**Background**

A university microsystems laboratory runs a laser-bubble rig for teaching and research. A 980 nm laser, focused from below, makes a hot spot under water. The gas bubble raised there follows the spot and pushes small parts. The laboratory needs a linked microrobot chain, complete with the place where it swims, to show how passive parts can be joined, driven and steered.

**Goals**

- Three separate links, joined and parted under water by the rig alone. A link may land either way up.
- The joined chain travels at 0.3 mm/s and turns left or right.
- Each joint can bend at least 10° each way, and the chain straightens for a run.
- The chain's middle can reach an area 2 mm across.
- The whole chain stays within the camera's 0.7 mm field.
- The operator can see a bubble beneath a link.
- A run lasts 10 minutes in room air before water is added.

**Constraints**

- Volume: 20 a year. Cost aim: €200 each.
- The holder seats a 5 mm square insert over a 4 mm round aperture, bevelled below to clear the beam. Total height is at most 2 mm.
- The lens has a numerical aperture of 0.40 and can focus through up to 1.5 mm of glass.
- The pushing bubble stands on the floor, 55 µm across and 45 µm high, with about 5 K across it. Larger bubbles can be grown for lifting.
- The rig places a part within 5 µm.
- Everything works in deionised water that holds dissolved air.
- The maker is a small prototype workshop. Its resin printer holds 0.25 mm and its laser's kerf is 0.15 mm. Finer work must go to an outside service, and there is no budget for tooling.

# The design

## What a 55 µm bubble can move

The bubble's push sets the scale. Water's surface tension changes by about 0.15 mN/m per kelvin, so the push is π × 27.5 µm × 0.15 mN/m·K × 5 K = 65 nN.

Against it stand three links, each about 23,000 µm² in plan and 50 µm thick:

- **Film drag:** 0.001 Pa·s × 69,000 µm² × 0.3 mm/s ÷ 1 µm = 21 nN, taking a 1 µm water film beneath them.
- **Friction:** the chain weighs 4.1 µg, or 6.8 nN in water. At a coefficient of 0.3 that is 2 nN.
- **Water round the chain:** about 1 nN.

That makes 24 nN, so the push has 2.7 times what a straight run needs. Sticking to a dirty floor is not counted.

The workshop's printer cannot make such links, and enlarging them does not help. Suppose the thinnest wall, 22.5 µm, grew to a printable 0.6 mm, or 27 times. The wet weight would grow 19,000 times to 0.13 mN, and friction alone would be some 40 µN. The links stay small and go to an outside service.

## A joint that drops together

| Joint | For | Against |
|---|---|---|
| Printed flexure, chain in one piece | No play | Cannot be joined or parted in the water |
| Upright pin in a hole | Wide swing | Plates must be half-lapped, 25 µm each; a link that lands upside down will not join |
| Dovetail in plan | Drops in from above, either way up; the free socket also takes the bubble | Limited swing, some play |

The dovetail wins. Each link has a socket behind and a tail ahead, so one shape serves all three places.

## Sizing the dovetail

**Mouth.** The bubble must enter the free socket. The mouth is 58 µm between sharp corners and 62 µm after rounding, which leaves over 3 µm a side.

**Tail.** It widens from 40 to 82 µm over 47 µm, a flank angle of 24°. The socket is the same shape with 9 µm more on each side.

**Gap.** Each micron of gap takes a micron off the catch. At 9 µm the rounded tail still overlaps the rounded mouth by 7.7 µm a side. At 15 µm under 2 µm would remain.

**Dropping in.** The tail is aimed 5 µm short of shut. An error of 5 µm along the chain then leaves at least 4.5 µm across, and 2 µm lead-ins on both links add about 4. The lead-ins are on both faces, because a link may land either way up.

**Play.** Pushed, the shoulders meet the prongs and the tail's tip meets the socket's floor, at a pitch of 165 µm. Pulled, the flanks wedge after 9 ÷ tan 24° = 20 µm.

**Swing.** The joint swings furthest when drawn out 14 µm. Closing that gap at the prong's outer corner, about 68 µm from the centreline, takes about 12°.

**Length.** Fully pulled, the chain is 2 × 185 + 212 = 582 µm long. A body of 210 µm instead of 165 would bring it to 717 µm, outside the camera's field.

**Strength.** The whole push at a prong's tip gives 65 nN × 47 µm on a root 22.5 µm wide and 50 µm thick, under 0.001 MPa.

## Steering with one bubble

The bubble sits in a corner of the rear socket and touches both floor and flank. This seats it like a pin for any push from straight ahead to 90 + 24 = 114° to that side. Its widest line is 17.5 µm above the chip, on the upright part of the wall.

- **Run:** the bubble pushes on the floor. The joints shut, and shoulders on prongs hold the chain straight.
- **Turn:** the bubble pushes on the flank. The joints lever open and the chain swings about a point roughly two thirds of its length ahead. A rod pushed sideways at its end needs a quarter of its full drag, here about 5 nN, plus at most 2 nN of friction.
- **Other way:** the bubble crosses 15 µm to the opposite corner.

The bubble's foot is 133 µm round. Surface tension holds it down with 133 µm × 0.072 N/m × 0.77 = 7 µN, against 0.8 nN of buoyancy.

## The pool and its floor

**Chip.** The holder fixes 5 × 5 mm. A stock 1.2 mm silica substrate passes the laser and is within the focusing limit. Thin water absorbs little at 980 nm, so 50 nm of titanium on the upper face makes the heat.

**Pool width.** The furthest corner of the pulled chain is 0.30 mm from its middle. In a 3 mm pool the middle can go 1.15 mm from the centre and keep 0.05 mm from the wall. At the pool's edge the beam spreads to a radius of 1.5 + 1.2 × tan 16° = 1.84 mm at the chip's underside, inside the 2 mm aperture.

**Pool depth.** Open water loses about 1 µg/s per millimetre of pool radius at half humidity, so 0.9 µL goes in 10 minutes. If the edge stays at the brim, the middle sags 0.25 mm. A 0.5 mm wall leaves 0.25 mm of water. A 0.2 mm wall would leave the middle dry.

**Wall.** A moulded ring needs a tool that 20 a year would have to pay for. A ring cut from silicone sheet needs none.

## Pieces and processes

| Piece | Count | Material | Process | What it asks of the shape |
|---|---|---|---|---|
| Link | 3 | Clear resin | Two-photon resin printing, outside service | Flat plate, upright flanks, no supports |
| Pool ring | 1 | Clear silicone, 0.5 mm | Laser cut, pool first | Flat outline, 4.8 mm outside, 3 mm inside |
| Chip | 1 | Silica glass, titanium film | Bought | Stock size |
| Bubble | 1 | Gas from the water | Raised by the laser | None |

Lithography would also make flat plates, but it needs a mask and does not readily give lead-ins on both faces. The year's 60 links cover only about 1.4 mm² in plan, so they fit in one print job.

There are no motors, cables, hoses or sensors on the chain. All the energy arrives as light.

## Joining and service

1. Bond the ring to the chip with a film of the same silicone, and fill it with 3.5 µL of water.
2. Develop and rinse the links, and transfer them wet.
3. Lay the front link down.
4. Raise the middle link on a bubble grown taller than 50 µm, bring the front link's socket under its tail, and let the bubble dissolve.
5. Do the same with the rear link.
6. Raise the pushing bubble in the free socket.

Lifting a link frees it again, so any link can be changed.

## Check against the brief

| Target | Verdict |
|---|---|
| Joined and parted by the rig, either way up | To be tested; the gaps cover 5 µm of placing error, but heading error is extra, and must be measured and set against the gap that remains |
| 0.3 mm/s | To be tested; estimated 65 nN against 24 nN |
| Turns left and right | To be tested; changing sides means moving the bubble 15 µm |
| 10° at each joint, straight for a run | Bend met: 12° each way when drawn out 14 µm. Straight when shut; shutting the joints by the push is to be tested |
| Reach 2 mm across | Met for room: 2.3 mm; driving there is to be tested |
| Within 0.7 mm | Met: 582 µm long, 0.59 mm corner to corner |
| Bubble visible beneath a link | Clear resin serves this; to be tested on the rig |
| Works in deionised water with dissolved air | To be tested; the pool's water is not degassed, so its air can feed the bubble |
| 10 minutes between top-ups | To be tested; 0.25 mm of water estimated left |
| Seat, height, focus | Met: 5 × 5 mm, 1.2 + 0.5 = 1.7 mm high (limit 2 mm), 1.2 mm of glass (limit 1.5 mm) |
| €200 | Not costed; served by one link shape, one print job, a stock chip size and a ring without tooling. Prices for the print job, the coated chip and the ring must be obtained before release |

Weak spots:

- Only 2.3 nN of wet weight keeps each link down, so a stray bubble can undo a joint. This stays open: before release, either a laser setting that raises no second bubble must be found, or the joint needs a catch.
- The joints have play.
- The bubble sits 7.6 µm off the centreline, so a run bears gently to one side.
- An open pool dries out, its middle in about 20 minutes and the rest in about 40.
- The workshop depends on an outside printer for the links.

design.py (build123d, millimetres) builds the pieces and their assembly, and ends with product, the parts list, where each made piece names the folder of its shop programs. Its other words: bodies: what moves as one, the first standing still; joins: how the copies of a body hold; joints: a tree, each at 0 in the pose drawn; lifts_off: kept on by its weight, or free to be pulled out; stops: copies that meet at the end of a range; order: each copy with the way it comes from, and how far; show: about six seconds of the product at work; part_of: the larger machine; yearly: how many are made in a year; spec: the ratings, loads, sizes and flows of such a product; turn: leaves its place by turning.

FILE: design.py
"""Bubble-driven microrobot chain: three dovetailed resin links and a gas bubble, in a pool of water on a coated chip."""

from math import asin, atan, ceil, cos, degrees, pi, radians, tan

from build123d import *

UM = 0.001

# Link
BODY_LENGTH = 165 * UM
BODY_WIDTH = 145 * UM
THICKNESS = 50 * UM
CORNER_RADIUS = 4 * UM
ROOT_RADIUS = 2 * UM
LEAD_IN = 2 * UM  # on both faces, so that a tail sinks into a socket either way up

# Dovetail: the socket is the tail widened by SIDE_GAP on each side, to 58 microns at the mouth and 100 at the floor
DOVETAIL_LENGTH = 47 * UM
TAIL_NECK = 40 * UM
TAIL_TIP = 82 * UM
SIDE_GAP = 9 * UM
FLANK_ANGLE = atan((TAIL_TIP - TAIL_NECK) / 2 / DOVETAIL_LENGTH)
LINK_LENGTH = BODY_LENGTH + DOVETAIL_LENGTH

# Bubble: a sphere that stands on the chip on a flat foot
BUBBLE_D = 55 * UM
BUBBLE_HEIGHT = 45 * UM
# It sits in the first socket's left corner, and bears on both the floor and the flank
SEAT = Pos(DOVETAIL_LENGTH - BUBBLE_D / 2, TAIL_TIP / 2 + SIDE_GAP - BUBBLE_D / 2 * tan(pi / 4 + FLANK_ANGLE / 2))

# Chip: a standard 5 x 5 substrate, which lies over the 4 mm beam aperture of the rig's holder
CHIP_SIDE = 5
CHIP_THICKNESS = 1.2

# Pool: filled to the brim with 3.5 microlitres of deionised water, not degassed, and topped up between runs
POOL_D = 3
POOL_DEPTH = 0.5
RING_D = 4.8

HEADING = 12  # of the middle link
PITCH_1, OFFSET_1, YAW_1 = 171 * UM, -7 * UM, 4
PITCH_2, OFFSET_2, YAW_2 = 170 * UM, 3.5 * UM, 3

# Motion: a joint has 20 microns of play along the chain and 18 across; it swings furthest when centred at FREE_PITCH
FREE_PITCH = 179 * UM
SWING_CENTRE = 28 * UM  # ahead of the socket's mouth
SWING = 12  # each way from straight, until a shoulder and both flanks bear
WALL_ROOM = 350 * UM  # from the chain's middle to the pool's wall
TRAVEL = POOL_D / 2 - WALL_ROOM  # each way in x and y
ARC_RADIUS = 3
SHOW_SPEED = 600 * UM
SHOW_STRIDE = 130 * UM

# Pushes. The chain needs no pivot: its own drag on the chip sets the point that each push turns it about.
# Each point is given from the first link's mouth: so far ahead, so far to the left.
TAKE_UP = Pos(20 * UM, 500 * UM)  # the first push on the floor, which shuts the joints
RUN = Pos(270 * UM, -2400 * UM)  # on the floor, joints shut: the push is 10 microns off centre, so it bears gently right
LEVER_1 = Pos(200 * UM, 0)  # on the flank, while the first joint levers open
LEVER_2 = Pos(355 * UM, 0)  # on the flank, while the second does
TURN = Pos(380 * UM, 0)  # on the flank, with both at their stops
STRAIGHTEN = Pos(20 * UM, 440 * UM)  # on the floor again, until both are shut


def dovetail(start, gap):
    """The corners of a dovetail that widens from x = start, with a gap on each side."""
    neck, tip = TAIL_NECK / 2 + gap, TAIL_TIP / 2 + gap
    end = start + DOVETAIL_LENGTH
    return [(start, -neck), (end, -tip), (end, tip), (start, neck)]


def make_link():
    """A flat plate with a socket behind and a tail ahead. Origin: the middle of the mouth, on the underside."""
    with BuildPart() as link:
        with BuildSketch() as plan:
            Rectangle(BODY_LENGTH, BODY_WIDTH, align=(Align.MIN, Align.CENTER))
            fillet(plan.vertices(), CORNER_RADIUS)

            # Tail
            Polygon(*dovetail(BODY_LENGTH, 0), align=None)
            fillet(plan.vertices().group_by(Axis.X)[-1], CORNER_RADIUS)
            fillet(plan.vertices().sort_by_distance((BODY_LENGTH, 0, 0))[:2], ROOT_RADIUS)

            # Socket
            Polygon(*dovetail(0, SIDE_GAP), align=None, mode=Mode.SUBTRACT)
            fillet(plan.vertices().sort_by_distance((0, 0, 0))[:2], CORNER_RADIUS)
            fillet(plan.vertices().sort_by_distance((DOVETAIL_LENGTH, 0, 0))[:2], ROOT_RADIUS)
        extrude(amount=THICKNESS)
        chamfer(link.faces().filter_by(Axis.Z).edges(), LEAD_IN)
    return link.part


def make_bubble():
    """The pushing bubble: gas that the laser drives out of the pool's water. Origin: the middle of its foot."""
    with BuildPart() as bubble:
        with Locations((0, 0, BUBBLE_HEIGHT - BUBBLE_D / 2)):
            Sphere(BUBBLE_D / 2)
        split(bisect_by=Plane.XY)
    return bubble.part


def make_chip():
    """Polished silica glass, which passes the laser's beam from below."""
    # The laser's absorber, 50 nm of titanium, covers the upper face
    with BuildPart() as chip:
        Box(CHIP_SIDE, CHIP_SIDE, CHIP_THICKNESS, align=(Align.CENTER, Align.CENTER, Align.MIN))
    return chip.part


def make_pool_ring():
    """The pool's wall, of clear PDMS silicone. Origin: the middle of its underside."""
    # A film of the same silicone bonds and seals it to the chip
    with BuildPart() as ring:
        with BuildSketch():
            Circle(RING_D / 2)
            Circle(POOL_D / 2, mode=Mode.SUBTRACT)
        extrude(amount=POOL_DEPTH)
    return ring.part


POOL = Pos(0, 0, CHIP_THICKNESS)
LINK_2 = POOL * Rot(Z=HEADING) * Pos(-LINK_LENGTH / 2, 0)
LINK_1 = LINK_2 * Rot(Z=-YAW_1) * Pos(-PITCH_1, -OFFSET_1)
LINK_3 = LINK_2 * Pos(PITCH_2, OFFSET_2) * Rot(Z=YAW_2)
BUBBLE = LINK_1 * SEAT
UP = [0, 0, 1]
SHUT, OPEN = False, True


class Dovetail:
    """A passive joint: it slides within its play, swings about the tail, and only weight keeps it down."""

    def __init__(self, number, tail_link, socket_link, yaw):
        self.name, self.yaw = f"joint {number}", yaw
        centre = socket_link * Pos(SWING_CENTRE, 0, THICKNESS / 2)
        way = Vector(FREE_PITCH + SWING_CENTRE, 0, THICKNESS / 2) - (tail_link.inverse() * centre).position
        self.drawn_out = way.length
        self.shut = way.length * (1 - (FREE_PITCH - BODY_LENGTH) / way.X)
        self.joint = {
            "name": self.name, "type": "turn-slide", "on": f"link {number}", "moves": f"link {number + 1}",
            "at": centre.position, "axis": way.normalized().rotate(Axis.Z, tail_link.orientation.Z), "about": UP,
            "range": {"slide": [self.shut, self.drawn_out], "turn": [-SWING - yaw, SWING - yaw]},
            "after": self.set_to(self.drawn_out, 0), "lifts_off": True}

    def set_to(self, slide, bend):
        return {f"{self.name}.slide": slide, f"{self.name}.turn": bend - self.yaw}

    def state(self, levered):
        """Levered open to its stop, or shut: straight, with shoulders on prongs and the tail's tip on the socket's floor."""
        return self.set_to(self.drawn_out, SWING) if levered else self.set_to(self.shut, 0)


JOINT_1, JOINT_2 = Dovetail(1, LINK_1, LINK_2, YAW_1), Dovetail(2, LINK_2, LINK_3, YAW_2)


def right_turn(angle):
    """The bubble pushes the rear aside by the flank: the joints lever open, the chain swings round, and they shut again."""
    return [(LEVER_1, -15, OPEN, SHUT), (LEVER_2, -21, OPEN, OPEN), (TURN, -angle, OPEN, OPEN), (STRAIGHTEN, 8, SHUT, SHUT)]


def tour(pushes):
    """The show's steps. A push is: the point that the first link turns about, by how much, and how it leaves each joint."""
    link, turned, steps = LINK_1, 0, []
    for centre, angle, state_1, state_2 in pushes:
        path = (centre.position - SEAT.position).length * radians(abs(angle))
        strides = ceil(path / SHOW_STRIDE)
        for _ in range(strides):
            link = link * centre * Rot(Z=angle / strides) * centre.inverse()
            turned += angle / strides
            x, y, _ = (link * SEAT).position - BUBBLE.position
            arc = asin(-y / ARC_RADIUS)
            move = {"travel.slide": x - ARC_RADIUS * (1 - cos(arc)), "travel.turn": degrees(arc), "steer": turned - degrees(arc)}
            steps.append({"move": move | JOINT_1.state(state_1) | JOINT_2.state(state_2),
                          "seconds": path / strides / SHOW_SPEED, "steady": True})
    return steps


if __name__ == "__main__":
    link = make_link()
    assembly = Compound(children=[
        Location() * make_chip(),  # Chip-1
        POOL * make_pool_ring(),  # Pool ring-1
        LINK_1 * link,  # Link-1
        LINK_2 * link,  # Link-2
        LINK_3 * link,  # Link-3
        BUBBLE * make_bubble(),  # Bubble-1
    ])

product = {
    "name": "Bubble-driven microrobot chain",
    "yearly": 20,
    "part_of": "laser-bubble micromanipulation rig",
    "pieces": {
        "Link": {"folder": "link", "material": "resin", "finish": "#e8e9bc clear plastic"},
        # No machine makes the bubble: its gas comes dissolved in the water
        "Bubble": {"bought": "gas of air-saturated deionised water, raised in place by the laser",
                   "material": "air", "finish": "#14102e plastic"},
        "Chip": {"bought": "silica glass substrate 5 x 5 x 1.2, polished, sputtered with 50 nm of titanium",
                 "material": "glass", "finish": "#c4c5c8 titanium", "grams": 0.066},
        "Pool ring": {"folder": "pool_ring", "material": "silicone", "finish": "clear"},
    },
    "bodies": {"chip": ["Chip-1", "Pool ring-1"], "bubble": ["Bubble-1"],
               "link 1": ["Link-1"], "link 2": ["Link-2"], "link 3": ["Link-3"]},
    "joins": [["Pool ring-1", "Chip-1", "glue"]],
    # The chain carries no motor, cable, board or sensor, so it lists no drives. The rig's pulsed 980 nm laser, on its own
    # stage, is focused through the glass (25x, NA 0.40) on the titanium. The hot spot raises the bubble and leads it about.
    # With 5 K across it, the bubble pushes 65 nN against 24 nN of drag and friction at 0.3 mm/s (estimates).
    # Its 0.8 nN of buoyancy is far under the 7 micronewtons with which surface tension holds it on the chip.
    "joints": [
        {"name": "travel", "type": "turn-slide", "on": "chip", "moves": "bubble",
         "at": BUBBLE.position + Vector(ARC_RADIUS, 0, 0), "axis": [1, 0, 0], "about": UP, "lifts_off": True,
         "range": {"slide": [-TRAVEL, TRAVEL], "turn": [side * degrees(asin(TRAVEL / ARC_RADIUS)) for side in (-1, 1)]}},
        # The chain's yaw is passive. Floor and flank seat the bubble like a pin for any push from straight ahead to 114
        # degrees left. To turn the chain left it crosses 15 microns to the other corner; only this seat is listed
        {"name": "steer", "type": "hinge", "on": "bubble", "moves": "link 1", "at": BUBBLE.position,
         "axis": UP, "lifts_off": True},
        JOINT_1.joint,
        JOINT_2.joint,
    ],
    "stops": [{"joint": f"joint {number}.turn", "at": side * SWING - yaw, "between": [f"Link-{number}", f"Link-{number + 1}"]}
              for number, yaw in ((1, YAW_1), (2, YAW_2)) for side in (-1, 1)],
    # The pool is filled before the links go in; each tail sinks into the socket ahead of it, and the bubble is raised last
    "order": [
        {"put": ["Chip-1"]},
        *[{"put": [copy], "from": UP, "travel": 2 * POOL_DEPTH}
          for copy in ("Pool ring-1", "Link-3", "Link-2", "Link-1", "Bubble-1")],
    ],
    # The bubble shuts the joints and pushes the three links as one across the pool, with two turns on the way
    "show": tour([
        (TAKE_UP, 2, SHUT, SHUT),
        (RUN, -10, SHUT, SHUT),
        *right_turn(130),
        (RUN, -22, SHUT, SHUT),
        *right_turn(80),
        (RUN, -22, SHUT, SHUT),
    ]),
    # Estimate, without the water: the chain is 4.1 micrograms, the chip 66 mg and the ring 6 mg
    "spec": {"size": [CHIP_SIDE, CHIP_SIDE, CHIP_THICKNESS + POOL_DEPTH], "grams": 0.072},
}
